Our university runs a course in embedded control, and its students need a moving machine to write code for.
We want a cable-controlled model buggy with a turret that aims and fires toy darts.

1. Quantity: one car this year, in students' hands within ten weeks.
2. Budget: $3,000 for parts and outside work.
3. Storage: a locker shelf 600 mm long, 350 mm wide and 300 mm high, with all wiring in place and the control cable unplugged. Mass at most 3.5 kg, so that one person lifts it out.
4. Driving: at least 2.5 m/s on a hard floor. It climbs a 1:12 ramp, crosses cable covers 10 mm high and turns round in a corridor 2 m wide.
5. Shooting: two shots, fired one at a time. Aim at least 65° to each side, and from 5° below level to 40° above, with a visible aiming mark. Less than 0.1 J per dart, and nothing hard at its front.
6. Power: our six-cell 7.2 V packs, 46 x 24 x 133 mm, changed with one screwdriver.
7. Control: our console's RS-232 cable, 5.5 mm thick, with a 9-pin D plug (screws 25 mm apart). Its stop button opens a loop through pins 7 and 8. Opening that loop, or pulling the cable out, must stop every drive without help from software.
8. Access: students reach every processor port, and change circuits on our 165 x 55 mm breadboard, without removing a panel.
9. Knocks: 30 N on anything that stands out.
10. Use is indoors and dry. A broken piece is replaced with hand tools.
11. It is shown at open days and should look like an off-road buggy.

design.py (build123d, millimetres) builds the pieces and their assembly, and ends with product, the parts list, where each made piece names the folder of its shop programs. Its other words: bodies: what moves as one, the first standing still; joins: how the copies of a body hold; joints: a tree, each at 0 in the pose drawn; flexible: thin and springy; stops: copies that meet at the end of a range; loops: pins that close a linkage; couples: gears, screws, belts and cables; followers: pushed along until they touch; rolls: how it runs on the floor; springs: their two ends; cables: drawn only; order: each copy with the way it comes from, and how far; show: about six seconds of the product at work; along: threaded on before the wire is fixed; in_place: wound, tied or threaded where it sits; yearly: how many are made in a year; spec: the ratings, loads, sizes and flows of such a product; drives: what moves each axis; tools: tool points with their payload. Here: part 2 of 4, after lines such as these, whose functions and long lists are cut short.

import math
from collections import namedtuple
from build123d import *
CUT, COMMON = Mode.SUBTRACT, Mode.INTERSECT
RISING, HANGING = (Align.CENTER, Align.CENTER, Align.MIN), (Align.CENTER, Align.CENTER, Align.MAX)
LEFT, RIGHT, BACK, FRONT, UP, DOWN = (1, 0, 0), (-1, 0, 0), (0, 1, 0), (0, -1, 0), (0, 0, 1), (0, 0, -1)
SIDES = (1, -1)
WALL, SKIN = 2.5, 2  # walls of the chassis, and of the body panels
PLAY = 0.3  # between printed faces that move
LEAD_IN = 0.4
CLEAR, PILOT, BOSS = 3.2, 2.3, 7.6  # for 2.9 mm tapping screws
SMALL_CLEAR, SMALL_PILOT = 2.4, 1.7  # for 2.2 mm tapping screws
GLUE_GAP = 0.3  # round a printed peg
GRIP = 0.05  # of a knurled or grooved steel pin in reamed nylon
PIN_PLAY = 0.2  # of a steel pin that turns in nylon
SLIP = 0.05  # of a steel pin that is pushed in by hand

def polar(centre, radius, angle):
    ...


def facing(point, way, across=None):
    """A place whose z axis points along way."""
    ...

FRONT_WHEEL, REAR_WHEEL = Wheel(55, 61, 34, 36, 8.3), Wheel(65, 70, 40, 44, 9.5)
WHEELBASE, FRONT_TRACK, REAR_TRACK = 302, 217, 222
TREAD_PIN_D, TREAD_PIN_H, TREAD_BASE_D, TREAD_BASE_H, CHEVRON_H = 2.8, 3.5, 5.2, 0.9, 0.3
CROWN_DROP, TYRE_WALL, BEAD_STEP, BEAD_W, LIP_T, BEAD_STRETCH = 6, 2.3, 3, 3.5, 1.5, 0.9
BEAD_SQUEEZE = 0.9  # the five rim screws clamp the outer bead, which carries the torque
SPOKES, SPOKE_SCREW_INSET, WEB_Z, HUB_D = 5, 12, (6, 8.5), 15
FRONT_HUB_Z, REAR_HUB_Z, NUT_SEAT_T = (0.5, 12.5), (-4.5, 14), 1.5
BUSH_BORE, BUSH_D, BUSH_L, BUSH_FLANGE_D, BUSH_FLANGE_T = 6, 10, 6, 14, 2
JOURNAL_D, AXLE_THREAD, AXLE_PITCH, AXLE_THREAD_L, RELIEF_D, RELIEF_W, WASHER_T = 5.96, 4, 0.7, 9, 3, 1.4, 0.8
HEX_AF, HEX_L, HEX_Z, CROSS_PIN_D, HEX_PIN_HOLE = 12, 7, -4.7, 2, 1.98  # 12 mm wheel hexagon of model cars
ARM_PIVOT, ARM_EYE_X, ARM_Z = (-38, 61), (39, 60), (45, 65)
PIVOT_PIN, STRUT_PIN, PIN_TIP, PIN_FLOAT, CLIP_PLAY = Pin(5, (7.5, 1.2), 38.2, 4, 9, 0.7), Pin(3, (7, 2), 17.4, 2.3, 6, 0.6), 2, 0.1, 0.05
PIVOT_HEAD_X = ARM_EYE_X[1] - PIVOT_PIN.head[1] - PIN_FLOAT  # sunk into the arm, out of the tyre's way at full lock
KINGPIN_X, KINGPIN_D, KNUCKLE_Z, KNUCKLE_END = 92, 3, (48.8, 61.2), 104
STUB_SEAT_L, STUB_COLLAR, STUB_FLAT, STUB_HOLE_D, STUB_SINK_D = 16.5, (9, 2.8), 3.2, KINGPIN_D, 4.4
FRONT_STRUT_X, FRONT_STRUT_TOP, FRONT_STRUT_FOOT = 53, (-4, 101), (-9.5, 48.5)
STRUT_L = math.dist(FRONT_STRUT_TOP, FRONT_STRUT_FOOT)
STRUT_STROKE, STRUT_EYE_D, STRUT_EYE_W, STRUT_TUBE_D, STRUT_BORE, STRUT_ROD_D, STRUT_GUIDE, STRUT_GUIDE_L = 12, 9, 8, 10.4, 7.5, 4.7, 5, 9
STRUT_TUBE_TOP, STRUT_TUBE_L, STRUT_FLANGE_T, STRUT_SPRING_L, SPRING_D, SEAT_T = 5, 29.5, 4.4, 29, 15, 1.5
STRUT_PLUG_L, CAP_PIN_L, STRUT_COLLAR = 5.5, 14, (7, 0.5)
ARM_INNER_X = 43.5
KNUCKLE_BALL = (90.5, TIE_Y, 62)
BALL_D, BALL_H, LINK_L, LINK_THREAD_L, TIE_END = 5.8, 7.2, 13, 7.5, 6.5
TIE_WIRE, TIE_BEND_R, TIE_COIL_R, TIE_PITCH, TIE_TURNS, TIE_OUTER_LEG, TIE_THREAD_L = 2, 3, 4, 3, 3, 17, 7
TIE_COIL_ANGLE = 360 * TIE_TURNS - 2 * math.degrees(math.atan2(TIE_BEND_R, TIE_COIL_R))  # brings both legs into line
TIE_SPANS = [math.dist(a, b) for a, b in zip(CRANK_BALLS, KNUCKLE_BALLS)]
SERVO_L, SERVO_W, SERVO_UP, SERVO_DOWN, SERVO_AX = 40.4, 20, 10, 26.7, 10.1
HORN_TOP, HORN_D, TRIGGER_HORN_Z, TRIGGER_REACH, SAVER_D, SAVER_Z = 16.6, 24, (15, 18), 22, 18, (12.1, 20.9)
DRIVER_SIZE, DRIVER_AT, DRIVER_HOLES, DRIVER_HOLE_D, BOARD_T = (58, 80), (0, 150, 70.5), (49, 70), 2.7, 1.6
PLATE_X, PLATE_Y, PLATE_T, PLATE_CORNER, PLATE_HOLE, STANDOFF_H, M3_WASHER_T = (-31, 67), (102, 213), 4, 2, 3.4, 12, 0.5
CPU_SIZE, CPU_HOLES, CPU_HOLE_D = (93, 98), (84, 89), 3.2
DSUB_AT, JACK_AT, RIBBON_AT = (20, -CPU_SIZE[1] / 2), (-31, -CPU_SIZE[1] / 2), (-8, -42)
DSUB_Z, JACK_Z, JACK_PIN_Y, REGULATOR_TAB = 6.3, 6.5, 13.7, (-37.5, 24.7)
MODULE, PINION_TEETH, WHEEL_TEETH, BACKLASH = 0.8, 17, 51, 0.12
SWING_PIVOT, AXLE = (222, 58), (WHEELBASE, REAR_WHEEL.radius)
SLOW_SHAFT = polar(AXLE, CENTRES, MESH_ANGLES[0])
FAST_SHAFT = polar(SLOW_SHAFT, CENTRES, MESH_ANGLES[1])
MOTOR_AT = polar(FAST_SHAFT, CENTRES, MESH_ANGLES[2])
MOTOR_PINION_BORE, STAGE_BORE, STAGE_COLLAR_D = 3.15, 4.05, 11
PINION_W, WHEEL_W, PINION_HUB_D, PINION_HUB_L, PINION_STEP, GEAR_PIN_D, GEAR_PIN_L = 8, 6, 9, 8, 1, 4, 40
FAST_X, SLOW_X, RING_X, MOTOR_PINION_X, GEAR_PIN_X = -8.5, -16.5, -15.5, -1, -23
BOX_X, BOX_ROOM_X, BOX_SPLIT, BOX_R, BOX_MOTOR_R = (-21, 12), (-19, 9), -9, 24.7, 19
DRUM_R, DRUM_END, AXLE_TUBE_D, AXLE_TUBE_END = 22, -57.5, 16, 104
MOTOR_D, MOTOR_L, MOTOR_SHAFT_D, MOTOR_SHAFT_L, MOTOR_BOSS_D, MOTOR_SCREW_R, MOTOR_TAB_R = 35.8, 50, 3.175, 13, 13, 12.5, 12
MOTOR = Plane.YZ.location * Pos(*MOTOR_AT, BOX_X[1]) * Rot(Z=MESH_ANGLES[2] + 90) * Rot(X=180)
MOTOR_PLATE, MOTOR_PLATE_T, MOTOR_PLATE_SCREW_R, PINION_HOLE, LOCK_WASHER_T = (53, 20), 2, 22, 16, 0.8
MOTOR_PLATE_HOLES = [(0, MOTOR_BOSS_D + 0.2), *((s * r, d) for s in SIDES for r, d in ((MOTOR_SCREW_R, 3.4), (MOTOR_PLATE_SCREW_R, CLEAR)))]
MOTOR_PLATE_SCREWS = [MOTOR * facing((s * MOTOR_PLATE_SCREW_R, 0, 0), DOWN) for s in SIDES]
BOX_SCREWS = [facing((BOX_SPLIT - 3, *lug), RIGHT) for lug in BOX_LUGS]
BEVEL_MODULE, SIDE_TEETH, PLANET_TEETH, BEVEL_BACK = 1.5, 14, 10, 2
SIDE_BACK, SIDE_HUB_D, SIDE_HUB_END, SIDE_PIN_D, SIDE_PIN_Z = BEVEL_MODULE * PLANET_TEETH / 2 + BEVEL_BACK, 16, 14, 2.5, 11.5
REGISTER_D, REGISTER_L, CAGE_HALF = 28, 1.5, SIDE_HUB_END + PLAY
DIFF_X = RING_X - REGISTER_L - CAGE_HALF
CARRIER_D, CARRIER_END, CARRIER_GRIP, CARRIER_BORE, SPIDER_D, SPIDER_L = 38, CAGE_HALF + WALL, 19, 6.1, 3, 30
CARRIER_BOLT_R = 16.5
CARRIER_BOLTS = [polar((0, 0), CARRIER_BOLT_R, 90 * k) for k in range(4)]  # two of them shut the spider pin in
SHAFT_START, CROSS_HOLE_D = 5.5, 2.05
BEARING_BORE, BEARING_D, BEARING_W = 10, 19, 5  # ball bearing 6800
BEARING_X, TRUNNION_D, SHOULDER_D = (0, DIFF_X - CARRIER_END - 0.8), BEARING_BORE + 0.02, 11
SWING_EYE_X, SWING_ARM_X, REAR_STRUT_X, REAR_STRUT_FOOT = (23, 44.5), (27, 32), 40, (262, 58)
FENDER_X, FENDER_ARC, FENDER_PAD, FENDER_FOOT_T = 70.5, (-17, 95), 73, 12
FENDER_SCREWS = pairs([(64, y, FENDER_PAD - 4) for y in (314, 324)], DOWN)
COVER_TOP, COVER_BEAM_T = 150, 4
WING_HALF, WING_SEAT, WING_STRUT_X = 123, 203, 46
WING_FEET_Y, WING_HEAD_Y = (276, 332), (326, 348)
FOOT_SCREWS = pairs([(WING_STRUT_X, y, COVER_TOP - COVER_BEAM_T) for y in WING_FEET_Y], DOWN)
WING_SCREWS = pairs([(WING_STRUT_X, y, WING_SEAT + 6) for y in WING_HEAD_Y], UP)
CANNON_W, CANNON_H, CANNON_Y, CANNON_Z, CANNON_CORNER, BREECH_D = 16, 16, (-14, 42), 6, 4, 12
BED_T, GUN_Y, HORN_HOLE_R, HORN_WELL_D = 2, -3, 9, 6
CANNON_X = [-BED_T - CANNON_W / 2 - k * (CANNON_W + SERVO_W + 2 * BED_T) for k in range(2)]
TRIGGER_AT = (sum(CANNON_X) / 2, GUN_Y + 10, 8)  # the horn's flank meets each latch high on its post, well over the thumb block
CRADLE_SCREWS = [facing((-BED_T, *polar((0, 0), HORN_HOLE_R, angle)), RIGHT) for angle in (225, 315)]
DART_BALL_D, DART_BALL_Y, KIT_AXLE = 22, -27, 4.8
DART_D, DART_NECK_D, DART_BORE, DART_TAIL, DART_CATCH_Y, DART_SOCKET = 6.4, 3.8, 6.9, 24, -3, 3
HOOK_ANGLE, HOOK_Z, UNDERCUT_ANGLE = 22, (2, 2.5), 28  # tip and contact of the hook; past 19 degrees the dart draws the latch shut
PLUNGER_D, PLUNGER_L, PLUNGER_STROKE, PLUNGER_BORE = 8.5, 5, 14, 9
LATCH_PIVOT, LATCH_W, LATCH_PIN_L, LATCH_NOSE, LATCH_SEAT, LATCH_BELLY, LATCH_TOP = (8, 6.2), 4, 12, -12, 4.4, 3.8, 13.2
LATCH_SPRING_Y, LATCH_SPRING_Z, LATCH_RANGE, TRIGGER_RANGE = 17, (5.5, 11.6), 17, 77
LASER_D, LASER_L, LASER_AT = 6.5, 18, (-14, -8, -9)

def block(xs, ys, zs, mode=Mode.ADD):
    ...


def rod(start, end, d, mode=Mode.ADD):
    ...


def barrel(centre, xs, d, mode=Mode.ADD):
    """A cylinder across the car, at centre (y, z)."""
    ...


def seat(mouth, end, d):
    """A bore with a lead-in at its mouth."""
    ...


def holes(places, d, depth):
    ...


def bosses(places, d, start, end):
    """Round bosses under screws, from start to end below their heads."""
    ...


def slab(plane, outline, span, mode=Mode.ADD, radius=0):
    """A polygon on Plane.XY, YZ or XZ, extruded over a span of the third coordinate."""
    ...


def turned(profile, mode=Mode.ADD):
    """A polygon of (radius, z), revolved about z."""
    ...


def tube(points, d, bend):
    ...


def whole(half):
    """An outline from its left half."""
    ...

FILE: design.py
def make_wing_strut():
    (front, back), head = WING_FEET_Y, WING_SEAT - 11
    with BuildPart() as strut:
        tube([(0, front, COVER_TOP), (0, front, COVER_TOP + 11), (0, 309, 185), (0, WING_HEAD_Y[0], head + 4)], 9, 8)
        slab(Plane.YZ, [(WING_HEAD_Y[0] - 8, WING_SEAT), (WING_HEAD_Y[0] - 8, head - 2), (WING_HEAD_Y[0] + 6, head - 2), (WING_HEAD_Y[0] + 10, head + 3), (WING_HEAD_Y[1] - 4, head), (back - 6, COVER_TOP + 14), (back - 6, COVER_TOP),
                        (back + 6, COVER_TOP), (back + 8, COVER_TOP + 12), (WING_HEAD_Y[1] + 14, WING_SEAT - 4), (WING_HEAD_Y[1] + 14, WING_SEAT)], (-4.8, 4.8))
        for s in SIDES:  # flutes in the back leg
            slab(Plane.YZ, [(back - 1, COVER_TOP + 16), (back + 6, COVER_TOP + 14), (WING_HEAD_Y[1] + 6, head - 2), (WING_HEAD_Y[1] - 1, head - 1)], sorted((s * 2, s * 5)), CUT)
        holes([Pos(X=-WING_STRUT_X) * place for place in FOOT_SCREWS[::2]], PILOT, 14)
        holes([Pos(X=-WING_STRUT_X) * place for place in WING_SCREWS[::2]], PILOT, 14.5)
    return strut.part


def make_left_fender():
    mid, (y, z), r = REAR_TRACK / 2, AXLE, REAR_WHEEL.radius
    outside = 2 * mid - FENDER_X - SKIN
    with BuildPart() as fender:
        for start, (out, inner) in ((FENDER_ARC[0], (0, SKIN)), (FENDER_ARC[0] - 1, (-1, SKIN + 0.5))):  # the shell, then the lip on its front edge
            with BuildSketch(Plane(origin=(0, y, z), x_dir=LEFT, z_dir=UP).rotated((90 - start, 0, 0))):
                with BuildLine():
                    for t in (out, inner):
                        Line((FENDER_X + t, r - 9), (FENDER_X + t, r - 2))
                        Spline((FENDER_X + t, r - 2), (FENDER_X + 7 + t / 2, r + 5 - t), (mid, r + 10 - t), (outside - 8 - t / 2, r + 4.5 - t), (outside - t, r - 4), tangents=((0, 1), (0, -1)), tangent_scalars=(0.8, 0.8))
                    Line((FENDER_X + out, r - 9), (FENDER_X + inner, r - 9))
                    Line((outside - out, r - 4), (outside - inner, r - 4))
                make_face()
            revolve(axis=Axis((0, y, z), RIGHT), revolution_arc=3 if out else FENDER_ARC[1] - start)
        rim = [polar(AXLE, r - 7, 90 - FENDER_ARC[0] - 1 - k * (FENDER_ARC[1] - FENDER_ARC[0] - 2) / 8) for k in range(9)]
        slab(Plane.YZ, [*rim, (y + 27, FENDER_PAD), (y - 6, FENDER_PAD + 0.5)], (FENDER_X, FENDER_X + SKIN))  # inner wall
        block((58, FENDER_X + 1), (y + 4.5, y + 27), (FENDER_PAD, FENDER_PAD + FENDER_FOOT_T))
        for rib in (4.5, 25):  # gussets
            slab(Plane.XZ, [(58, FENDER_PAD + FENDER_FOOT_T), (FENDER_X, FENDER_PAD + FENDER_FOOT_T), (FENDER_X, FENDER_PAD + 42), (FENDER_X - 3, FENDER_PAD + 40)], (y + rib, y + rib + SKIN))
        slab(Plane.YZ, [(y + 4.5, FENDER_PAD + 3), (y + 27, FENDER_PAD + 3), (y + 45, z + 12), (y + 27, z + 50), (y - 8, z + 55)], (FENDER_X - SKIN, FENDER_X))  # doubler
        holes(FENDER_SCREWS[::2], PILOT, 14.5)
    return fender.part


def make_right_fender():
    return mirror(make_left_fender(), Plane.YZ)


# ---------------------------------------------------------------- wheels; z is the axle, pointing outward


def crown(wheel):
    """Radius of the carcass, half its tread's width, and the radius of the tread's arc."""
    half = wheel.width / 2 - 2.5
    return wheel.radius - TREAD_PIN_H, half, (half**2 + CROWN_DROP**2) / (2 * CROWN_DROP)


def make_tyre(wheel):
    (r, tread, arc), h, step = crown(wheel), wheel.width / 2, 360 / wheel.rows
    with BuildPart() as stud:
        with Locations((0, 0, -1)):
            Cylinder(TREAD_BASE_D / 2, TREAD_BASE_H + 1, align=RISING)
        Cylinder(TREAD_PIN_D / 2, TREAD_PIN_H, align=RISING)
    reach = arc * math.sin(3 * wheel.pitch / arc)
    with BuildPart() as chevron:  # a raised band that runs under a line of pins
        with BuildSketch(Plane.XZ):
            with Locations((r - arc, 0)):
                Circle(arc + CHEVRON_H)
                Circle(arc - 1, mode=CUT)
            Rectangle(2 * r, 2 * reach, align=(Align.MIN, Align.CENTER), mode=COMMON)
        revolve(axis=Axis.Z, revolution_arc=11 * step)
        wedge = Face(Wire.make_polygon([polar((0, 0), a, b * step) for a, b in ((r - 12, 1), (r + 3, 1), (r + 3, 3), (r - 12, 3))]))
        leg = Solid.extrude_linear_with_rotation(wedge, (0, 0, 0), (0, 0, reach * 7 / 6), 7 * step * 0.985)
        add(leg.fuse(leg.mirror(Plane.XY)), mode=COMMON)
    with BuildPart() as tyre:
        with BuildSketch(Plane.XZ):
            with BuildLine():
                for s, bead in ((1, wheel.seat - BEAD_STRETCH), (-1, wheel.seat + BEAD_STEP - BEAD_STRETCH)):
                    RadiusArc((r - CROWN_DROP, s * tread), (r - 9.5, s * h), -s * 4.5)
                    Polyline((r - 9.5, s * h), (r - 9.5, s * (h + 0.7)), (r - 10.4, s * (h + 0.7)), (r - 10.4, s * (h - 0.6)), (bead + 3, s * (h - LIP_T)), (bead, s * (h - LIP_T)), (bead, s * (h - LIP_T - BEAD_W)), (bead + 1.5, s * (h - LIP_T - BEAD_W)), (r - 9.8, s * (h - TYRE_WALL)), (r - 7.8, s * (h - 4)))
                ThreePointArc((r - CROWN_DROP, tread), (r, 0), (r - CROWN_DROP, -tread))
                ThreePointArc((r - 7.8, h - 4), (r - TYRE_WALL, 0), (r - 7.8, 4 - h))
            make_face()
        revolve(axis=Axis.Z)
        with PolarLocations(0, wheel.rows // 4):
            add(chevron.part)
        with Locations(*(Rot(Z=row * step) * Pos(X=r - arc) * Rot(Y=90 + math.degrees((k - (6 - row % 2) / 2) * wheel.pitch / arc)) * Pos(Z=arc) for row in range(wheel.rows) for k in range(7 - row % 2))):
            add(stud.part)
    return tyre.part


def make_front_tyre():
    return make_tyre(FRONT_WHEEL)


def make_rear_tyre():
    return make_tyre(REAR_WHEEL)


def rim_screws(wheel):
    return [Rot(Z=k * 360 / SPOKES) * facing((wheel.seat - SPOKE_SCREW_INSET, 0, WEB_Z[0]), DOWN) for k in range(SPOKES)]


def rim_barrel(wheel, hub):
    """The black inner half of a rim, before its hub is bored."""
    h, r = wheel.width / 2, wheel.seat + BEAD_STEP
    top = h - LIP_T - BEAD_W + BEAD_SQUEEZE
    turned([(0, hub[0]), (HUB_D / 2 + 1.5, hub[0]), (HUB_D / 2 + 2.5, WEB_Z[0]), (r - SKIN, WEB_Z[0]), (r - SKIN, 1 - h), (r - 1, -h), (r + 2, -h), (r + 2, LIP_T - h), (r, LIP_T - h),
            (r, top - 1), (r - 0.6, top), (r - SKIN, top), (r - SKIN, WEB_Z[1]), (HUB_D / 2, WEB_Z[1]), (HUB_D / 2, hub[1]), (0, hub[1])])
    with Locations(*(Rot(Z=(k + 0.5) * 360 / SPOKES) * Pos((r + HUB_D / 2) / 2, 0, WEB_Z[0]) for k in range(SPOKES))):
        Box(r - HUB_D / 2 - 2, 1.6, 2, align=HANGING)  # ribs
    holes(rim_screws(wheel), SMALL_CLEAR, WEB_Z[1] - WEB_Z[0])


def make_front_rim():
    with BuildPart() as rim:
        rim_barrel(FRONT_WHEEL, FRONT_HUB_Z)
        for mouth in FRONT_HUB_Z:
            seat((0, 0, mouth), (0, 0, sum(FRONT_HUB_Z) / 2), BUSH_D - GRIP)
    return rim.part


def make_rear_rim():
    with BuildPart() as rim:
        rim_barrel(REAR_WHEEL, REAR_HUB_Z)
        with BuildSketch(Plane.XY.offset(HEX_Z + HEX_L)):
            RegularPolygon((HEX_AF + PLAY) / 2, 6, major_radius=False)
        extrude(amount=-HEX_L, mode=CUT)
        seat((0, 0, HEX_Z + HEX_L), (0, 0, REAR_HUB_Z[1] - NUT_SEAT_T), BUSH_BORE + PIN_PLAY)
        Hole((AXLE_THREAD + PLAY) / 2)
    return rim.part


def make_rim_face(wheel):
    h, r, base = wheel.width / 2, wheel.seat, WEB_Z[1]
    bead = h - LIP_T - BEAD_W
    with BuildPart() as face:
        turned([(r + 2.5, h - LIP_T), (r + 2.5, h - 0.5), (r + 2, h), (r + 0.3, h), (r - 1, h - 1.5), (r - 4.5, h - 9), (r - 4.5, base), (r - 2.5, base), (r - 2.5, bead - 6), (r + 0.8, bead - 2), (r + 0.8, bead - 0.2), (r, bead - 0.2), (r, h - LIP_T)])
        turned([(HUB_D / 2 + 0.2, base), (HUB_D / 2 + 3, base), (HUB_D / 2 + 3, h - 6), (HUB_D / 2 + 1.8, h - 4), (HUB_D / 2 + 0.2, h - 4)])
        with BuildPart(mode=Mode.PRIVATE) as spoke:
            for x, half, top in ((HUB_D / 2 + 1.5, 4.5, h - 5.5), (r - 3.4, 3.6, h - 8)):
                with BuildSketch(Plane.YZ.offset(x)):
                    Polygon(*whole([(half, base + 3), (half, top - 2.5), (half - 2.5, top)]), align=None)
            loft()
        with PolarLocations(0, SPOKES):
            add(spoke.part)
        bosses(rim_screws(wheel), 5.5, WEB_Z[1] - WEB_Z[0], 8)
        holes(rim_screws(wheel), SMALL_PILOT, 10.5)
    return face.part


def make_front_rim_face():
    return make_rim_face(FRONT_WHEEL)


def make_rear_rim_face():
    return make_rim_face(REAR_WHEEL)


# ---------------------------------------------------------------- suspension and steering


def make_left_arm():
    (y, z), notch, elbow = FRONT_STRUT_FOOT, (58.5, -25.5), (77, -16.5)  # the rim swings into the notch at full lock
    with BuildPart() as arm:
        with BuildSketch(Plane.XY.offset(ARM_Z[0])):
            Polygon((ARM_INNER_X, ARM_PIVOT[0]), (notch[0], ARM_PIVOT[0]), notch, elbow, (KINGPIN_X + 2, -5), (KINGPIN_X, 5), (ARM_INNER_X, 5), align=None)
            with Locations((KINGPIN_X, 0)):
                Circle(5.6)
        extrude(amount=ARM_Z[1] - ARM_Z[0])
        slab(Plane.YZ, [(ARM_PIVOT[0], 57), (-16, ARM_Z[0]), (7, ARM_Z[0]), (7, ARM_Z[1]), (-26, ARM_Z[1]), (-28, 63), (ARM_PIVOT[0], 63)], (40, 100), COMMON)
        barrel(ARM_PIVOT, ARM_EYE_X, 10)
        barrel(ARM_PIVOT, (ARM_EYE_X[0], ARM_EYE_X[0] + 1.6), 14)
        with BuildPart() as collar:
            barrel(ARM_PIVOT, (ARM_EYE_X[1] - 7, ARM_EYE_X[1]), 12)
            chamfer(collar.edges().group_by(Axis.X)[-1], 0.8)
        rod((KINGPIN_X, 0, ARM_Z[1]), (KINGPIN_X, 0, ARM_Z[1] + 0.6), 8)
        slab(Plane.XY, [notch, elbow, (elbow[0], elbow[1] + SKIN), (notch[0], notch[1] + SKIN)], (ARM_Z[1], ARM_Z[1] + 0.6))  # rib along the leading edge
        for x in (ARM_INNER_X + 1.5, ARM_INNER_X + 8.2):  # pockets behind the eye
            block((x, x + 5.2), (-31.5, -27.5), (60.5, ARM_Z[1]), CUT)
        block((77.5, 100), (-20, 8), (KNUCKLE_Z[0] - PLAY, KNUCKLE_Z[1] + PLAY), CUT)  # fork for the knuckle
        block((FRONT_STRUT_X - 7.8, FRONT_STRUT_X + 7.8), (y - 9, y + 11.5), (z, ARM_Z[1]), CUT)  # well for the spring seat
        block((FRONT_STRUT_X - 7.8, FRONT_STRUT_X + 7.8), (y, y + 15), (z + 5, ARM_Z[1]), CUT)
        barrel(FRONT_STRUT_FOOT, (ARM_INNER_X, FRONT_STRUT_X + 8), 6.6)
        block((FRONT_STRUT_X - STRUT_EYE_W / 2 - PLAY, FRONT_STRUT_X + STRUT_EYE_W / 2 + PLAY), (y - 6.5, y + 8), (ARM_Z[0], z + 4), CUT)
        slab(Plane.XY, [(64, -19), (75, -13), (75, 2), (64, 2)], (ARM_Z[0], ARM_Z[1] - 4), CUT, 1.5)
        holes([Pos(66, -16, ARM_Z[1])], 5, 1.5)
        barrel(ARM_PIVOT, (PIVOT_HEAD_X - PIN_FLOAT, ARM_EYE_X[1]), PIVOT_PIN.head[0] + 0.5, CUT)
        seat((PIVOT_HEAD_X - PIN_FLOAT, *ARM_PIVOT), (ARM_EYE_X[0], *ARM_PIVOT), PIVOT_PIN.d + PIN_PLAY)
        clip_x = ARM_INNER_X + STRUT_PIN.grip - 2 * PIN_FLOAT
        block((clip_x, 65), (y - 4, y + 4), (ARM_Z[0], z + 4), CUT)  # room for the strut pin's clip
        seat((ARM_INNER_X, y, z), (clip_x, y, z), STRUT_PIN.d + SLIP)
        seat((KINGPIN_X, 0, ARM_Z[1] + 0.6), (KINGPIN_X, 0, ARM_Z[0]), KINGPIN_D + PIN_PLAY)
    return arm.part


def make_right_arm():
    return mirror(make_left_arm(), Plane.YZ)


def make_left_knuckle():
    x, y, z = KNUCKLE_BALL
    axle = (0, FRONT_WHEEL.radius)
    with BuildPart() as knuckle:
        rod((KINGPIN_X, 0, KNUCKLE_Z[0]), (KINGPIN_X, 0, KNUCKLE_Z[1]), 11.6)
        barrel(axle, (KINGPIN_X, KNUCKLE_END + SKIN), 11)
        block((KNUCKLE_END - PLAY, KNUCKLE_END + SKIN), (-6, 6), (axle[1] - STUB_FLAT - 0.1, KNUCKLE_Z[1]), CUT)  # leaves a lug that clocks the stub axle
        with BuildSketch(Plane.XY.offset(z - BALL_H / 2)):
            SlotCenterPoint(((KINGPIN_X + x) / 2, y / 2), (x, y), 6.4)
        extrude(amount=-8)
        seat((KINGPIN_X, 0, KNUCKLE_Z[1]), (KINGPIN_X, 0, KNUCKLE_Z[0]), KINGPIN_D - GRIP)
        seat((KNUCKLE_END - PLAY, *axle), (KINGPIN_X - 6, *axle), BUSH_BORE)
        holes([Pos(x, y, z)], SMALL_PILOT, 12)
    return knuckle.part


def make_right_knuckle():
    return mirror(make_left_knuckle(), Plane.YZ)


WASHER_Z = (FRONT_HUB_Z[1] + BUSH_FLANGE_T + 0.2, REAR_HUB_Z[1])
STUB_JOURNAL_END = FRONT_TRACK / 2 + WASHER_Z[0] - KNUCKLE_END


def threaded_end(shoulder):
    """The profile of an axle's M4 end, from its shoulder outward, with the thread's relief."""
    r, end = AXLE_THREAD / 2, shoulder + AXLE_THREAD_L
    return [(JOURNAL_D / 2, shoulder - 0.3), (JOURNAL_D / 2 - 0.3, shoulder), (RELIEF_D / 2, shoulder), (RELIEF_D / 2, shoulder + RELIEF_W), (r, shoulder + RELIEF_W), (r, end - 0.5), (r - 0.5, end), (0, end)]


def make_stub_axle():
    r, (collar_d, collar_t) = JOURNAL_D / 2, STUB_COLLAR
    with BuildPart() as axle:
        turned([(0, -STUB_SEAT_L), (r - LEAD_IN, -STUB_SEAT_L), (r, LEAD_IN - STUB_SEAT_L), (r, 0), (collar_d / 2, 0), (collar_d / 2, collar_t), (r, collar_t), *threaded_end(STUB_JOURNAL_END)])
        block((STUB_FLAT, collar_d), (-collar_d, collar_d), (0, collar_t), CUT)  # lies on the knuckle's lug, and so sets the hole upright
        with Locations(facing((-r, 0, KINGPIN_X - KNUCKLE_END), RIGHT)):  # the kingpin's grooves bite here, and lock pin, axle and knuckle together
            CounterSinkHole(STUB_HOLE_D / 2, STUB_SINK_D / 2, JOURNAL_D, 90)
    return axle.part


def headed_pin(size):
    r, (head_d, head_h), groove, tip = size.d / 2, size.head, (-size.grip - size.clip_t - CLIP_PLAY, -size.grip), -size.grip - PIN_TIP
    with BuildPart() as pin:
        turned([(0, tip), (r - LEAD_IN, tip), (r, tip + LEAD_IN), (r, groove[0]), (size.groove / 2, groove[0]), (size.groove / 2, groove[1]), (r, groove[1]),
                (r, 0), (head_d / 2, 0), (head_d / 2, head_h - LEAD_IN), (head_d / 2 - LEAD_IN, head_h), (0, head_h)])
    return pin.part


def make_pivot_pin():
    return headed_pin(PIVOT_PIN)


def make_strut_pin():
    return headed_pin(STRUT_PIN)


# A strut hangs from its top eye, at the origin, down -z
STRUT_TUBE_END, STRUT_SPRING_TOP, CAP_PIN_Z = -STRUT_TUBE_TOP - STRUT_TUBE_L, -STRUT_TUBE_TOP - STRUT_FLANGE_T, -STRUT_TUBE_TOP - STRUT_FLANGE_T / 2
STRUT_ROD_TOP, STRUT_SEAT = STRUT_TUBE_END + STRUT_GUIDE_L, STRUT_SPRING_TOP - STRUT_SPRING_L


def strut_eye(z, neck_end):
    barrel((0, z), (-STRUT_EYE_W / 2, STRUT_EYE_W / 2), STRUT_EYE_D)
    block((-STRUT_EYE_W / 2, STRUT_EYE_W / 2), (-4, 4), (z, neck_end))
    seat((STRUT_EYE_W / 2, 0, z), (-STRUT_EYE_W / 2, 0, z), STRUT_PIN.d + PIN_PLAY)


def make_strut_cap():
    top, r = -STRUT_TUBE_TOP, (STRUT_BORE - PLAY) / 2
    with BuildPart() as cap:
        turned([(0, top), (r, top), (r, top - STRUT_PLUG_L + LEAD_IN), (r - LEAD_IN, top - STRUT_PLUG_L), (0, top - STRUT_PLUG_L)])
        strut_eye(0, top)
        rod((0, -r, CAP_PIN_Z), (0, r, CAP_PIN_Z), CROSS_PIN_D + SLIP, CUT)
    return cap.part


def make_strut_tube():
    top, r = -STRUT_TUBE_TOP, STRUT_TUBE_D / 2
    with BuildPart() as body:
        turned([(0, top), (SPRING_D / 2 - 1, top), (SPRING_D / 2, top - 1), (SPRING_D / 2, STRUT_SPRING_TOP), (6.2, STRUT_SPRING_TOP), (6, STRUT_SPRING_TOP - 1.5), (r, STRUT_SPRING_TOP - 1.5),
                (r, STRUT_TUBE_END + 2 * LEAD_IN), (r - LEAD_IN, STRUT_TUBE_END), (0, STRUT_TUBE_END)])
        holes([Pos(Z=top)], STRUT_BORE, top - STRUT_ROD_TOP)
        seat((0, 0, STRUT_TUBE_END), (0, 0, STRUT_ROD_TOP), STRUT_GUIDE)
        rod((0, -SPRING_D, CAP_PIN_Z), (0, SPRING_D, CAP_PIN_Z), CROSS_PIN_D - GRIP, CUT)
    return body.part


def make_strut_rod():
    """The tube's end dips into a cup under the spring seat, and stops on its floor."""
    r, z, cup, floor = STRUT_ROD_D / 2, STRUT_SEAT, STRUT_TUBE_D / 2 + PLAY, STRUT_TUBE_END - STRUT_STROKE
    with BuildPart() as plunger:
        turned([(0, STRUT_ROD_TOP), (r - 0.3, STRUT_ROD_TOP), (r, STRUT_ROD_TOP - 0.3), (r, floor), (cup, floor), (cup, z + 1.5), (6.25, z + 1.5), (6.25, z), (SPRING_D / 2, z), (SPRING_D / 2, z - SEAT_T),
                (cup + 1.2, z - SEAT_T - 1), (cup + 1.2, floor), (cup, floor - SEAT_T), (0, floor - SEAT_T)])
        strut_eye(-STRUT_L, floor - 1)
        holes([Pos(Z=STRUT_ROD_TOP)], SMALL_PILOT, 11)
    return plunger.part


# Coil springs: outside diameter, wire, fitted length, free length, active coils
Coil = namedtuple("Coil", "outer wire fitted free coils")
FRONT_SPRING = Coil(SPRING_D, 1, STRUT_SPRING_L, 42, 6)
REAR_SPRING = Coil(SPRING_D, 1.2, STRUT_SPRING_L, 42, 6)
DART_SPRING = Coil(8, 0.7, CANNON_Y[1] - 2 - DART_TAIL - PLUNGER_L, 27, 10)  # 10 N cocked, 0.08 J, 4 m/s
LATCH_SPRING = Coil(3.5, 0.3, LATCH_SPRING_Z[1] - LATCH_SPRING_Z[0], 8.3, 6.5)


def coil(spring):
    with BuildPart() as sleeve:
        Cylinder(spring.outer / 2, spring.fitted, align=RISING)
        Hole(spring.outer / 2 - spring.wire)
    return sleeve.part


def make_front_spring():
    return coil(FRONT_SPRING)


def make_rear_spring():
    return coil(REAR_SPRING)


def make_dart_spring():
    return coil(DART_SPRING)


def make_latch_spring():
    return coil(LATCH_SPRING)


def tie_rod(span):
    """Wire along x from the outer ball, with a coil that gives when the wheel is knocked."""
    start, rise = TIE_END + TIE_OUTER_LEG + TIE_BEND_R, TIE_PITCH * TIE_COIL_ANGLE / 360
    run = TIE_BEND_R / math.tan(math.atan2(2 * math.pi * TIE_COIL_R, TIE_PITCH) / 2)
    turns = facing((start, TIE_BEND_R, TIE_COIL_R), LEFT, DOWN) * Helix(TIE_PITCH, rise, TIE_COIL_R)
    with BuildPart() as wire:
        with BuildLine():
            add(turns)
            for end, s, tip in ((turns @ 0, 1, TIE_END), (turns @ 1, -1, span - TIE_END)):
                TangentArc((end.X - s * run, 0, 0), end, tangent=(s, 0, 0))
                Line((tip, 0, 0), (end.X - s * run, 0, 0))
        with BuildSketch(Plane.YZ.offset(TIE_END)):
            Circle(TIE_WIRE / 2)
        sweep()
    return wire.part


def make_left_tie_rod():
    return tie_rod(TIE_SPANS[0])


def make_right_tie_rod():
    return tie_rod(TIE_SPANS[1])


# ---------------------------------------------------------------- rear drive


def spur_teeth(teeth, width):
    """An involute spur gear on z = 0, with a tooth on +x."""
    pitch = MODULE * teeth / 2
    base, tip, root = pitch * math.cos(math.radians(20)), pitch + MODULE, pitch - 1.25 * MODULE

    def half_angle(r):
        roll = math.acos(min(base / r, 1))
        return math.degrees((math.pi * MODULE - 2 * BACKLASH) / (4 * pitch) + math.tan(math.radians(20)) - math.radians(20) - math.tan(roll) + roll)

    flank = [(r, half_angle(r)) for r in (max(base, root), (max(base, root) + tip) / 2, tip)]
    with BuildSketch() as outline:
        with BuildLine():
            for k in range(teeth):
                a, corners = k * 360 / teeth, []
                for s in (-1, 1):
                    points = [polar((0, 0), r, a + s * half) for r, half in flank]
                    ThreePointArc(*points)
                    if root < base:
                        Line(polar((0, 0), root, a + s * flank[0][1]), points[0])
                    corners.append(points[-1])
                Line(*corners)
                Line(polar((0, 0), root, a + flank[0][1]), polar((0, 0), root, a + 360 / teeth - flank[0][1]))
        make_face()
    extrude(outline.sketch, width)


def make_motor_pinion():
    with BuildPart() as pinion:
        spur_teeth(PINION_TEETH, PINION_W)
        seat((0, 0, PINION_W), (0, 0, 0), MOTOR_PINION_BORE)
    return pinion.part


def make_stage_pinion():  # the hub is knurled for its wheel and drawn plain
    r, top = PINION_HUB_D / 2, PINION_W + PINION_STEP + PINION_HUB_L
    with BuildPart() as pinion:
        spur_teeth(PINION_TEETH, PINION_W)
        turned([(0, PINION_W), (STAGE_COLLAR_D / 2, PINION_W), (STAGE_COLLAR_D / 2, PINION_W + PINION_STEP), (r, PINION_W + PINION_STEP), (r, top - LEAD_IN), (r - LEAD_IN, top), (0, top)])
        seat((0, 0, top), (0, 0, 0), STAGE_BORE)
    return pinion.part


def make_stage_wheel():
    with BuildPart() as wheel:
        spur_teeth(WHEEL_TEETH, WHEEL_W)
        seat((0, 0, 0), (0, 0, WHEEL_W), PINION_HUB_D - GRIP)
    return wheel.part


def make_ring_gear():
    """With a register for the carrier, and the trunnion for the left bearing."""
    r, shoulder, end = TRUNNION_D / 2, BEARING_X[0] - PLAY - RING_X, BEARING_X[0] + BEARING_W - RING_X
    with BuildPart() as ring:
        spur_teeth(WHEEL_TEETH, WHEEL_W)
        turned([(0, -REGISTER_L), (REGISTER_D / 2 - LEAD_IN, -REGISTER_L), (REGISTER_D / 2, LEAD_IN - REGISTER_L), (REGISTER_D / 2, WHEEL_W), (SHOULDER_D / 2, WHEEL_W), (SHOULDER_D / 2, shoulder),
                (r, shoulder), (r, end - LEAD_IN), (r - LEAD_IN, end), (0, end)])
        seat((0, 0, end), (0, 0, -REGISTER_L), CARRIER_BORE)
        holes([Pos(x, y, WHEEL_W) for x, y in CARRIER_BOLTS], SMALL_PILOT, WHEEL_W)
    return ring.part


def bevel_teeth(teeth, mate, phase):
    """A straight bevel gear about z, the apex of its cone at the origin."""
    m, r, z = BEVEL_MODULE, BEVEL_MODULE * teeth / 2, BEVEL_MODULE * mate / 2
    cone = math.hypot(r, z)
    out, spur, inner = Vector(z / cone, 0, -r / cone), r * cone / z, 0.62
    base = spur * math.cos(math.radians(22.5))

    def flank(height, s):
        roll = math.acos(min(base / (spur + height), 1))
        half = (math.pi * m / 2 - 0.22) / (2 * spur) + math.tan(math.radians(22.5)) - math.radians(22.5) - math.tan(roll) + roll
        return Vector(r, s * (spur + height) * math.sin(half), z) + out * ((spur + height) * math.cos(half) - spur)

    heights = [m * h for h in (-1.6, -0.5, 0, 0.45, 0.9)]
    outline = [flank(h, 1) for h in heights] + [flank(h, -1) for h in reversed(heights)]
    tooth = Solid.make_loft([Wire.make_polygon([p * f for p in outline]) for f in (1, inner)], ruled=True)
    root = Vector(r, 0, z) - out * 1.25 * m
    turned([(0, root.Z * inner), (root.X * inner, root.Z * inner), (root.X * 1.01, root.Z * 1.01), (root.X - 0.6, z + BEVEL_BACK), (0, z + BEVEL_BACK)])
    with PolarLocations(0, teeth, phase):
        add(tooth)


def make_side_gear():
    with BuildPart() as gear:
        bevel_teeth(SIDE_TEETH, PLANET_TEETH, 0)
        rod((0, 0, SIDE_BACK - 0.3), (0, 0, SIDE_HUB_END), SIDE_HUB_D)
        seat((0, 0, SIDE_HUB_END), (0, 0, 0), BUSH_BORE)
        rod((0, -SIDE_HUB_D, SIDE_PIN_Z), (0, SIDE_HUB_D, SIDE_PIN_Z), SIDE_PIN_D - GRIP, CUT)
    return gear.part


def make_planet_gear():
    with BuildPart() as gear:
        bevel_teeth(PLANET_TEETH, SIDE_TEETH, 180 / PLANET_TEETH)
        Hole((SPIDER_D + PIN_PLAY) / 2)
    return gear.part

def make_carrier():
    """Cage of the differential; the apex of its gears is the origin, and the ring gear closes it at +z."""
    face, across = RING_X - DIFF_X, BEVEL_MODULE * SIDE_TEETH + 2 * BEVEL_BACK + 2 * PLAY
    r, shoulder = TRUNNION_D / 2, BEARING_X[1] - DIFF_X
    end = shoulder - BEARING_W
    with BuildPart() as carrier:
        turned([(0, face), (CARRIER_D / 2, face), (CARRIER_D / 2, -CARRIER_END), (SHOULDER_D / 2, -CARRIER_END), (SHOULDER_D / 2, shoulder), (r, shoulder), (r, end + LEAD_IN), (r - LEAD_IN, end), (0, end)])
        with BuildSketch(Plane.XY.offset(face)):
            RectangleRounded(across, across - 2, 5)
        extrude(amount=-face - CAGE_HALF, mode=CUT)
        holes([Pos(Z=face)], REGISTER_D + SLIP, REGISTER_L + PLAY)
        seat((0, 0, end), (0, 0, -CAGE_HALF), CARRIER_BORE)
        rod((-CARRIER_D, 0, 0), (CARRIER_D, 0, 0), SPIDER_D + SLIP, CUT)
        holes([Pos(x, y, face) for x, y in CARRIER_BOLTS], SMALL_CLEAR, CARRIER_GRIP)
        with BuildSketch(Plane.XY.offset(face - CARRIER_GRIP)):  # notches for the screws' heads
            with PolarLocations(CARRIER_BOLT_R + 2, 4):
                SlotCenterToCenter(4, 4.8)
        extrude(amount=-CARRIER_END, mode=CUT)
    return carrier.part


def shaft_stations(s):
    """Where a half shaft starts and, from there, the side gear's pin, the hexagon's pin and the wheel's shoulder."""
    start = s * DIFF_X + SHAFT_START
    return start, SIDE_PIN_Z - SHAFT_START, REAR_TRACK / 2 + HEX_Z + HEX_L / 2 - start, REAR_TRACK / 2 + REAR_HUB_Z[1] - NUT_SEAT_T - PLAY - start


def half_shaft(s):
    _, gear, pin, shoulder = shaft_stations(s)
    r = JOURNAL_D / 2
    with BuildPart() as shaft:
        turned([(0, 0), (r - LEAD_IN, 0), (r, LEAD_IN), *threaded_end(shoulder)])
        for z, d in ((gear, SIDE_PIN_D), (pin, CROSS_HOLE_D)):
            rod((0, -4, z), (0, 4, z), d, CUT)
    return shaft.part


def make_left_half_shaft():
    return half_shaft(1)


def make_right_half_shaft():
    return half_shaft(-1)


def make_drive_hex():
    with BuildPart() as drive:
        with BuildSketch():
            RegularPolygon(HEX_AF / 2, 6, major_radius=False)
            Circle(BUSH_BORE / 2, mode=CUT)
        extrude(amount=HEX_L)
        rod((0, -HEX_AF, HEX_L / 2), (0, HEX_AF, HEX_L / 2), HEX_PIN_HOLE, CUT)
    return drive.part


def gear_case(xs, inset, mode=Mode.ADD):
    """The outline round the gear train, set in by inset."""
    circles = [(AXLE, BOX_R), (MOTOR_AT, BOX_MOTOR_R), (FAST_SHAFT, BOX_R), (SLOW_SHAFT, BOX_R)]
    normals = [math.degrees(math.atan2(b[1] - a[1], b[0] - a[0]) - math.acos((ra - rb) / math.dist(a, b))) for (a, ra), (b, rb) in zip(circles, circles[1:] + circles[:1])]
    with BuildSketch(Plane.YZ.offset(xs[0])) as outline:
        with BuildLine():
            for k, (centre, r) in enumerate(circles):
                turn, (after, r_after) = (normals[k] - normals[k - 1]) % 360, circles[(k + 1) % 4]
                CenterArc(centre, r - inset, normals[k - 1], turn)
                Line(polar(centre, r - inset, normals[k]), polar(after, r_after - inset, normals[k]))
        make_face()
    extrude(outline.sketch, xs[1] - xs[0], dir=LEFT, mode=mode)


def axle_side(s, wall_x):
    """Axle tube, swing arm and fender pad on one half of the gearbox."""
    y, z = AXLE
    barrel(AXLE, (wall_x, s * AXLE_TUBE_END), AXLE_TUBE_D)
    slab(Plane.YZ, [(SWING_PIVOT[0], SWING_PIVOT[1] - 5), (y, z - 12), (y, z + 7), (SWING_PIVOT[0], SWING_PIVOT[1] + 5)], sorted(s * x for x in SWING_ARM_X))
    barrel(SWING_PIVOT, [s * x for x in SWING_EYE_X], 12)
    eye_x = s * (REAR_STRUT_X - STRUT_EYE_W / 2 - PLAY)
    barrel(REAR_STRUT_FOOT, (s * SWING_ARM_X[1], eye_x), 8)
    slab(Plane.XY, [(s * 30, y - 34), (s * 66, y), (s * 30, y)], (z - 1.5, z + 1.5))  # web
    block((s * 58, s * (FENDER_X - PLAY)), (y + 2, y + 27), (FENDER_PAD - 10, FENDER_PAD))
    holes(FENDER_SCREWS[s < 0::2], CLEAR, 4)
    holes([place * Pos(Z=7) for place in FENDER_SCREWS[s < 0::2]], 6.2, 7)
    seat((s * SWING_EYE_X[1], *SWING_PIVOT), (s * SWING_EYE_X[0], *SWING_PIVOT), PIVOT_PIN.d + PIN_PLAY)
    seat((eye_x, *REAR_STRUT_FOOT), (s * SWING_ARM_X[0], *REAR_STRUT_FOOT), STRUT_PIN.d + SLIP)


def axle_bore(s):
    """Seats for the differential's ball bearing and for the bush behind the wheel."""
    mouth = BEARING_X[s < 0]
    barrel(AXLE, (mouth, s * AXLE_TUBE_END), 9, CUT)
    barrel(AXLE, (mouth, mouth + s * (BEARING_W + 0.8)), 15, CUT)  # clears the inner ring
    seat((mouth, *AXLE), (mouth + s * BEARING_W, *AXLE), BEARING_D - GRIP)
    seat((s * AXLE_TUBE_END, *AXLE), (s * (AXLE_TUBE_END - BUSH_L), *AXLE), BUSH_D - GRIP)


STAGES = [(FAST_SHAFT, FAST_X), (SLOW_SHAFT, SLOW_X)]
STAGE_L = PINION_W + PINION_STEP + PINION_HUB_L


def make_left_gearbox():
    with BuildPart() as half:
        gear_case((BOX_SPLIT, BOX_X[1]), 0)
        gear_case((BOX_SPLIT - 1.5, BOX_SPLIT), 1.15)  # lapped joint
        bosses(BOX_SCREWS, BOSS, 3, 13)
        gear_case((BOX_SPLIT - 1.5, BOX_ROOM_X[1]), SKIN, CUT)
        axle_side(1, BOX_X[1])
        for centre, x in STAGES:
            barrel(centre, (x + STAGE_L + PLAY, GEAR_PIN_X + GEAR_PIN_L + 3), 9)
            seat((x + STAGE_L + PLAY, *centre), (GEAR_PIN_X + GEAR_PIN_L + 0.5, *centre), GEAR_PIN_D - GRIP)
        barrel(AXLE, (BEARING_X[0], BOX_ROOM_X[1]), BEARING_D + 2 * 3)
        axle_bore(1)
        bosses(MOTOR_PLATE_SCREWS, BOSS, MOTOR_PLATE_T, 12)
        for grow, depth, mode in ((4, MOTOR_PLATE_T + WALL, Mode.ADD), (PLAY, MOTOR_PLATE_T, CUT)):  # pocket of the motor plate
            with BuildSketch(Plane(MOTOR)):
                SlotOverall(*(size + grow for size in MOTOR_PLATE))
            extrude(amount=depth, mode=mode)
        with BuildSketch(Plane(MOTOR)):  # the pinion and the motor's screws pass here
            Circle(PINION_HOLE / 2)
            SlotCenterToCenter(2 * MOTOR_SCREW_R, 7)
        extrude(amount=MOTOR_PLATE_T + WALL, mode=CUT)
        holes(MOTOR_PLATE_SCREWS, PILOT, 11)
        holes(BOX_SCREWS, PILOT, 11)
    return half.part


def make_motor_plate():
    with BuildPart() as plate:
        with BuildSketch():
            SlotOverall(*MOTOR_PLATE)
            for x, d in MOTOR_PLATE_HOLES:
                with Locations((x, 0)):
                    Circle(d / 2, mode=CUT)
        extrude(amount=MOTOR_PLATE_T)
    return plate.part


def make_right_gearbox():
    with BuildPart() as half:
        gear_case((BOX_X[0], BOX_SPLIT), 0)
        barrel(AXLE, (DRUM_END, BOX_X[0]), 2 * DRUM_R)
        bosses(BOX_SCREWS, BOSS, 0, 3)
        axle_side(-1, DRUM_END)
        gear_case((BOX_ROOM_X[0], BOX_SPLIT), SKIN, CUT)
        gear_case((BOX_SPLIT - 1.8, BOX_SPLIT), 0.95, CUT)  # lapped joint
        barrel(AXLE, (BEARING_X[1], BOX_ROOM_X[0]), 2 * (DRUM_R - SKIN), CUT)
        for centre, x in STAGES:
            barrel(centre, (GEAR_PIN_X - WALL, x - PLAY), 9)
            seat((x - PLAY, *centre), (GEAR_PIN_X - 0.5, *centre), STAGE_BORE)
        axle_bore(-1)
        holes(BOX_SCREWS, CLEAR, 3)
    return half.part


# ---------------------------------------------------------------- cannons; the barrel's axis is y, the muzzle toward -y


def make_cannon():
    (muzzle, breech), top, gap = CANNON_Y, CANNON_H / 2, LATCH_W / 2 + PLAY
    section = whole([(CANNON_W / 2, -top), (CANNON_W / 2, top)])
    with BuildPart() as cannon:
        rod((0, muzzle, 0), (0, 22, 0), 14)
        rod((0, 22, 0), (0, breech, 0), BREECH_D)
        slab(Plane.XZ, section, (3, 22), radius=CANNON_CORNER)
        for y in range(-12, 2, 4):  # cooling fins
            slab(Plane.XZ, section, (y, y + 1.8), radius=5.5)
        block((-LATCH_PIN_L / 2, LATCH_PIN_L / 2), (LATCH_PIVOT[0] - 4, LATCH_PIVOT[0] + 4), (0, top + 1))
        block((-gap, gap), (LATCH_NOSE - 0.5, LATCH_SPRING_Y - 3), (LATCH_SEAT, top + 2), CUT)  # slot for the latch, whose nose rests on its floor
        block((-gap, gap), (DART_CATCH_Y - 3.5, LATCH_SPRING_Y - 3), (0, top), CUT)
        block((-gap, gap), (LATCH_SPRING_Y - 3, LATCH_SPRING_Y + 4), (top - 1, top), CUT)
        holes([Pos(0, LATCH_SPRING_Y, top)], LATCH_SPRING.outer + 0.6, top - LATCH_SPRING_Z[0])
        seat((0, muzzle, 0), (0, breech, 0), DART_BORE)
        seat((0, breech, 0), (0, DART_TAIL - PLUNGER_STROKE, 0), PLUNGER_BORE)
        barrel(LATCH_PIVOT, (-CANNON_W, CANNON_W), CROSS_PIN_D + PIN_PLAY, CUT)
    return cannon.part


def make_latch():
    (y, z), catch, tail, (tip, contact) = LATCH_PIVOT, DART_CATCH_Y, LATCH_SPRING_Z[1], HOOK_Z
    hook = [(catch + (contact - height) * math.tan(math.radians(HOOK_ANGLE)), height) for height in (tip, LATCH_BELLY)]
    with BuildPart() as latch:
        slab(Plane.YZ, [(LATCH_NOSE, 6.8), (LATCH_NOSE, LATCH_SEAT), (catch - 3, LATCH_SEAT), (catch - 0.8, tip), *hook, (y + 0.6, LATCH_BELLY), (y + 2.4, z - 0.6), (y + 4.4, tail), (LATCH_SPRING_Y + 2.5, tail),
                        (LATCH_SPRING_Y + 2.5, LATCH_TOP), (y - 2.5, LATCH_TOP), (y - 2.5, 7.4)], (-LATCH_W / 2, LATCH_W / 2))
        block((-5.5, 5.5), (y - 3, y + 2.4), (10.3, LATCH_TOP))
        for s in SIDES:  # windows of the thumb block
            block((s * 2.2, s * 4.4), (y - 3, y - 1.5), (11.1, 12.4), CUT)
        with BuildSketch(Plane.XY.offset(LATCH_TOP)):
            with Locations((0, y)):
                RectangleRounded(KIT_AXLE, 1.9, 0.6)
                RectangleRounded(1.9, KIT_AXLE, 0.6)
        extrude(amount=9)
        with Locations((0, LATCH_SPRING_Y, tail)):
            Cone(0.8, 1.2, 1.2, align=HANGING)  # locates the spring
        barrel(LATCH_PIVOT, (-LATCH_W, LATCH_W), CROSS_PIN_D - GRIP, CUT)
    return latch.part


def make_plunger():
    with BuildPart() as plunger:
        turned([(0, 0), (PLUNGER_D / 2 - 0.2, 0), (PLUNGER_D / 2, 0.2), (PLUNGER_D / 2, PLUNGER_L), (3, PLUNGER_L), (2.8, PLUNGER_L + 2.5), (0, PLUNGER_L + 2.5)])
    return plunger.part


def make_breech_cap():
    r = (PLUNGER_BORE - GLUE_GAP) / 2
    with BuildPart() as cap:
        turned([(0, -4), (2.8, -4), (3, -2), (r - 0.2, -2), (r, -1.8), (r, 0), (BREECH_D / 2, 0), (BREECH_D / 2, 0.4), (BREECH_D / 2 - 1.5, 1.2), (0, 1.2)])
    return cap.part


def make_dart_shaft():
    r, neck, tip, catch = DART_D / 2, DART_NECK_D / 2, DART_BALL_Y - DART_SOCKET, DART_CATCH_Y
    with BuildPart() as shaft:
        turned([(0, tip), (r - 0.5, tip), (r + 0.4, tip + 4), (r, tip + 4),  # barb for the rubber head
                (r, catch - 4.2), (neck, catch - 1.6), (neck, catch + (r - neck) * math.tan(math.radians(UNDERCUT_ANGLE))), (r, catch), (r, DART_TAIL - 4), (1, DART_TAIL), (0, DART_TAIL)])
    return shaft.part


def make_dart_head():
    r = DART_BALL_D / 2
    with BuildPart() as panels:
        with BuildSketch():
            with PolarLocations(0, 6, 15):
                Polygon((4.6, -0.9), (8.4, -2.4), (8.4, 2.4), (4.6, 0.9), align=None)
            Circle(3)
            Circle(2.4, mode=CUT)
        extrude(amount=-r)
        Sphere(r - 0.25, mode=CUT)
    with BuildPart() as head:
        Sphere(r)
        block((-r, r), (-r, r), (-r, r - 0.9), COMMON)
        add(panels.part, mode=CUT)
        for z in (3.2, 4.4, 5.6):  # fine rings behind the widest line
            edge = math.sqrt(r * r - z * z) - 0.3
            turned([(edge, z), (r + 1, z), (r + 1, z + 1), (edge, z + 1)], CUT)
        holes([Pos(Z=r)], DART_D - 0.3, r + DART_SOCKET)
    return head.part


def make_gun_cradle():
    (x, y, ears), floor, gap = TRIGGER_AT, CANNON_Z - CANNON_H / 2, GLUE_GAP / 2
    front, back, cheek, bridge = y + SERVO_AX - SERVO_L + 6, y + SERVO_AX, SERVO_W / 2 + gap, 4
    with BuildPart() as cradle:
        barrel((0, 0), (-BED_T, 0), HORN_D)
        barrel((0, 0), (0, 0.8), HORN_WELL_D - 0.2)  # pilot in the horn
        slab(Plane.YZ, [(-12, floor + 3), (-12, -10), (-8, -12), (10, -12), (back, floor - 2), (back, floor + 3)], (x + cheek, -BED_T), radius=1)
        slab(Plane.YZ, [(front, -14), (back + bridge, -14), (back + bridge, 11), (front, 11)], (x + cheek, CANNON_X[0] - CANNON_W / 2), radius=3)
        slab(Plane.YZ, [(front, floor - 2), (back + bridge, floor - 2), (back + bridge, 11), (front, 11)], (CANNON_X[1] + CANNON_W / 2, x - cheek), radius=3)
        block((CANNON_X[1] - 3, x - cheek), (GUN_Y + 3, back), (floor - 2, floor + 2))
        block((CANNON_X[1] + CANNON_W / 2, CANNON_X[0] - CANNON_W / 2), (back, back + bridge), (-11, ears))  # bridge behind the trigger servo
        block((CANNON_X[1] + CANNON_W / 2, x - cheek), (back - 7, back), (-11, floor))
        mouth, end, way_out = ((LASER_AT[0], along, LASER_AT[2]) for along in (-12, 12, back + bridge))
        rod(mouth, end, LASER_D + 2.6)
        seat(mouth, way_out, LASER_D + GLUE_GAP)
        for centre in CANNON_X:
            with BuildSketch(Plane.XZ.offset(-GUN_Y)):
                with Locations((centre, floor)):
                    RectangleRounded(CANNON_W + GLUE_GAP, 2 * CANNON_H, CANNON_CORNER, align=(Align.CENTER, Align.MIN))
            extrude(amount=CANNON_Y[1], both=True, mode=CUT)
        holes([place * Pos(Z=-x) for place in CRADLE_SCREWS], 4.6, -x)
        holes(CRADLE_SCREWS, SMALL_CLEAR, BED_T)
    return cradle.part


# ---------------------------------------------------------------- circuit boards


def laminate(size, pitch, hole):
    Box(*size, BOARD_T, align=RISING)
    with GridLocations(*pitch, 2, 2):
        Hole(hole / 2)


def make_processor_board():
    with BuildPart() as board:
        laminate(CPU_SIZE, CPU_HOLES, CPU_HOLE_D)
        with Locations(REGULATOR_TAB):
            Hole(1.75)
        with Locations((DSUB_AT[0], DSUB_AT[1] + 9.1)), GridLocations(25, 0, 2, 1):  # board locks of the DE-9 socket
            Hole(1.6)
        with BuildSketch():  # slots for the jack's blades
            with Locations((JACK_AT[0], JACK_AT[1] + JACK_PIN_Y)), Locations(Pos(), Pos(Y=-6), Pos(4.7, -3) * Rot(Z=90)):
                SlotOverall(3, 1)
        extrude(amount=BOARD_T, mode=CUT)
    return board.part


def make_driver_board():
    with BuildPart() as board:
        laminate(DRIVER_SIZE, DRIVER_HOLES, DRIVER_HOLE_D)
    return board.part


# ---------------------------------------------------------------- bought parts


def make_screw(d, length, tapping=True):
    """Pan head with a cross recess."""
    r, h = (0.95 * d, 0.83 * d) if tapping else {2: (2, 1.6), 3: (2.8, 2.4)}[d]
    point = [(0.1 * d, -length), (d / 2, 0.8 * d - length)] if tapping else [(0.38 * d, -length), (d / 2, 0.12 * d - length)]
    with BuildPart() as screw:
        turned([(0, -length), *point, (d / 2, 0), (r, 0), (r, 0.55 * h), (0.65 * r, h), (0, h)])
        with Locations((0, 0, h)), PolarLocations(0, 2, 0, 180):
            Box(r, 0.22 * d, 1.1 * h, mode=CUT)
    return screw.part


def make_collar_screw():
    with BuildPart() as screw:
        add(make_screw(2.2, 9.5))
        Cylinder(STRUT_COLLAR[0] / 2, STRUT_COLLAR[1], align=RISING)
    return screw.part


def make_washer(bore, d, t):
    with BuildPart() as washer:
        Cylinder(d / 2, t, align=RISING)
        Hole(bore / 2)
    return washer.part


def make_lock_nut():
    with BuildPart() as nut:
        with BuildSketch():
            RegularPolygon(3.5, 6, major_radius=False)
        extrude(amount=3.2)
        turned([(0, 3.2), (3.3, 3.2), (2.8, 5), (0, 5)])
        Hole(AXLE_THREAD / 2)
    return nut.part


def make_dowel(d, length):  # the ridges of a grooved pin are left off
    with BuildPart() as dowel:
        Cylinder(d / 2, length, align=RISING)
        chamfer(dowel.edges().filter_by(GeomType.CIRCLE), d / 10)
    return dowel.part


def make_clip(pin):
    """The E-clip of a headed pin, open toward +x."""
    with BuildPart() as clip:
        with BuildSketch():
            Circle(pin.clip / 2)
            Circle(pin.groove / 2, mode=CUT)
            Polygon(*((x, s * y * pin.groove) for x, s, y in ((0, -1, 0.41), (pin.clip, -1, 0.45), (pin.clip, 1, 0.45), (0, 1, 0.41))), align=None, mode=CUT)
        extrude(amount=pin.clip_t)
    return clip.part


def make_bearing_ring(bore, d):
    with BuildPart() as ring:
        Cylinder(d / 2, BEARING_W, align=RISING)
        Hole(bore / 2)
        chamfer(ring.edges().filter_by(GeomType.CIRCLE).filter_by(lambda edge: round(2 * edge.radius, 1) in (BEARING_BORE, BEARING_D)), 0.3)
    return ring.part


def make_bush():
    with BuildPart() as bush:
        with Locations((0, 0, BUSH_FLANGE_T)):
            Cylinder(BUSH_D / 2, BUSH_L, align=HANGING)
            Cylinder(BUSH_FLANGE_D / 2, BUSH_FLANGE_T, align=HANGING)
        Hole(BUSH_BORE / 2)
        rims = bush.edges().filter_by(GeomType.CIRCLE).group_by(Axis.Z)
        chamfer(rims[0] + rims[-1], 0.3)
    return bush.part


def make_standoff():
    with BuildPart() as standoff:
        with BuildSketch():
            RegularPolygon(2.75, 6, major_radius=False)
            Circle(1.5, mode=CUT)
        extrude(amount=STANDOFF_H)
    return standoff.part


def make_link_eye():
    with BuildPart() as eye:
        Cylinder(4.25, 2.2)
        rod((4.6, 0, 0), (LINK_L, 0, 0), 4.4)
        block((3.5, 5), (-1.9, 1.9), (-1.1, 1.1))
        Sphere(BALL_D / 2 + 0.03, mode=CUT)
        rod((LINK_L - LINK_THREAD_L, 0, 0), (LINK_L, 0, 0), TIE_WIRE, CUT)
    return eye.part


def make_link_ball():
    with BuildPart() as ball:
        Sphere(BALL_D / 2)
        Cylinder(1.6, BALL_H)
        Hole(1.15)
    return ball.part


def make_motor():
    with BuildPart() as motor:
        Cylinder(MOTOR_D / 2, MOTOR_L - 7, align=HANGING)
        fillet(motor.edges().group_by(Axis.Z)[-1], 0.9)
        Cylinder(MOTOR_D / 2 - 0.5, MOTOR_L, align=HANGING)  # end cap
        rod((0, 0, -MOTOR_L - 3), (0, 0, 4.5), MOTOR_BOSS_D)  # bearing bosses
        Cylinder(MOTOR_SHAFT_D / 2 + 0.02, 11, mode=CUT)
        with Locations((0, 0, -MOTOR_L)), GridLocations(2 * MOTOR_TAB_R, 0, 2, 1):
            Box(0.4, 3.6, 6, align=HANGING)  # terminals
        holes([Pos(X=s * MOTOR_SCREW_R) for s in SIDES], 3, 4)
        with Locations((0, 0, -12)), GridLocations(0, MOTOR_D, 1, 2):
            Box(12.5, 4, 12, mode=CUT)  # cooling windows
    return motor.part


def make_motor_shaft():
    with BuildPart() as shaft:
        rod((0, 0, -5.4), (0, 0, MOTOR_SHAFT_L), MOTOR_SHAFT_D)
        chamfer(shaft.edges().group_by(Axis.Z)[-1], 0.2)
    return shaft.part
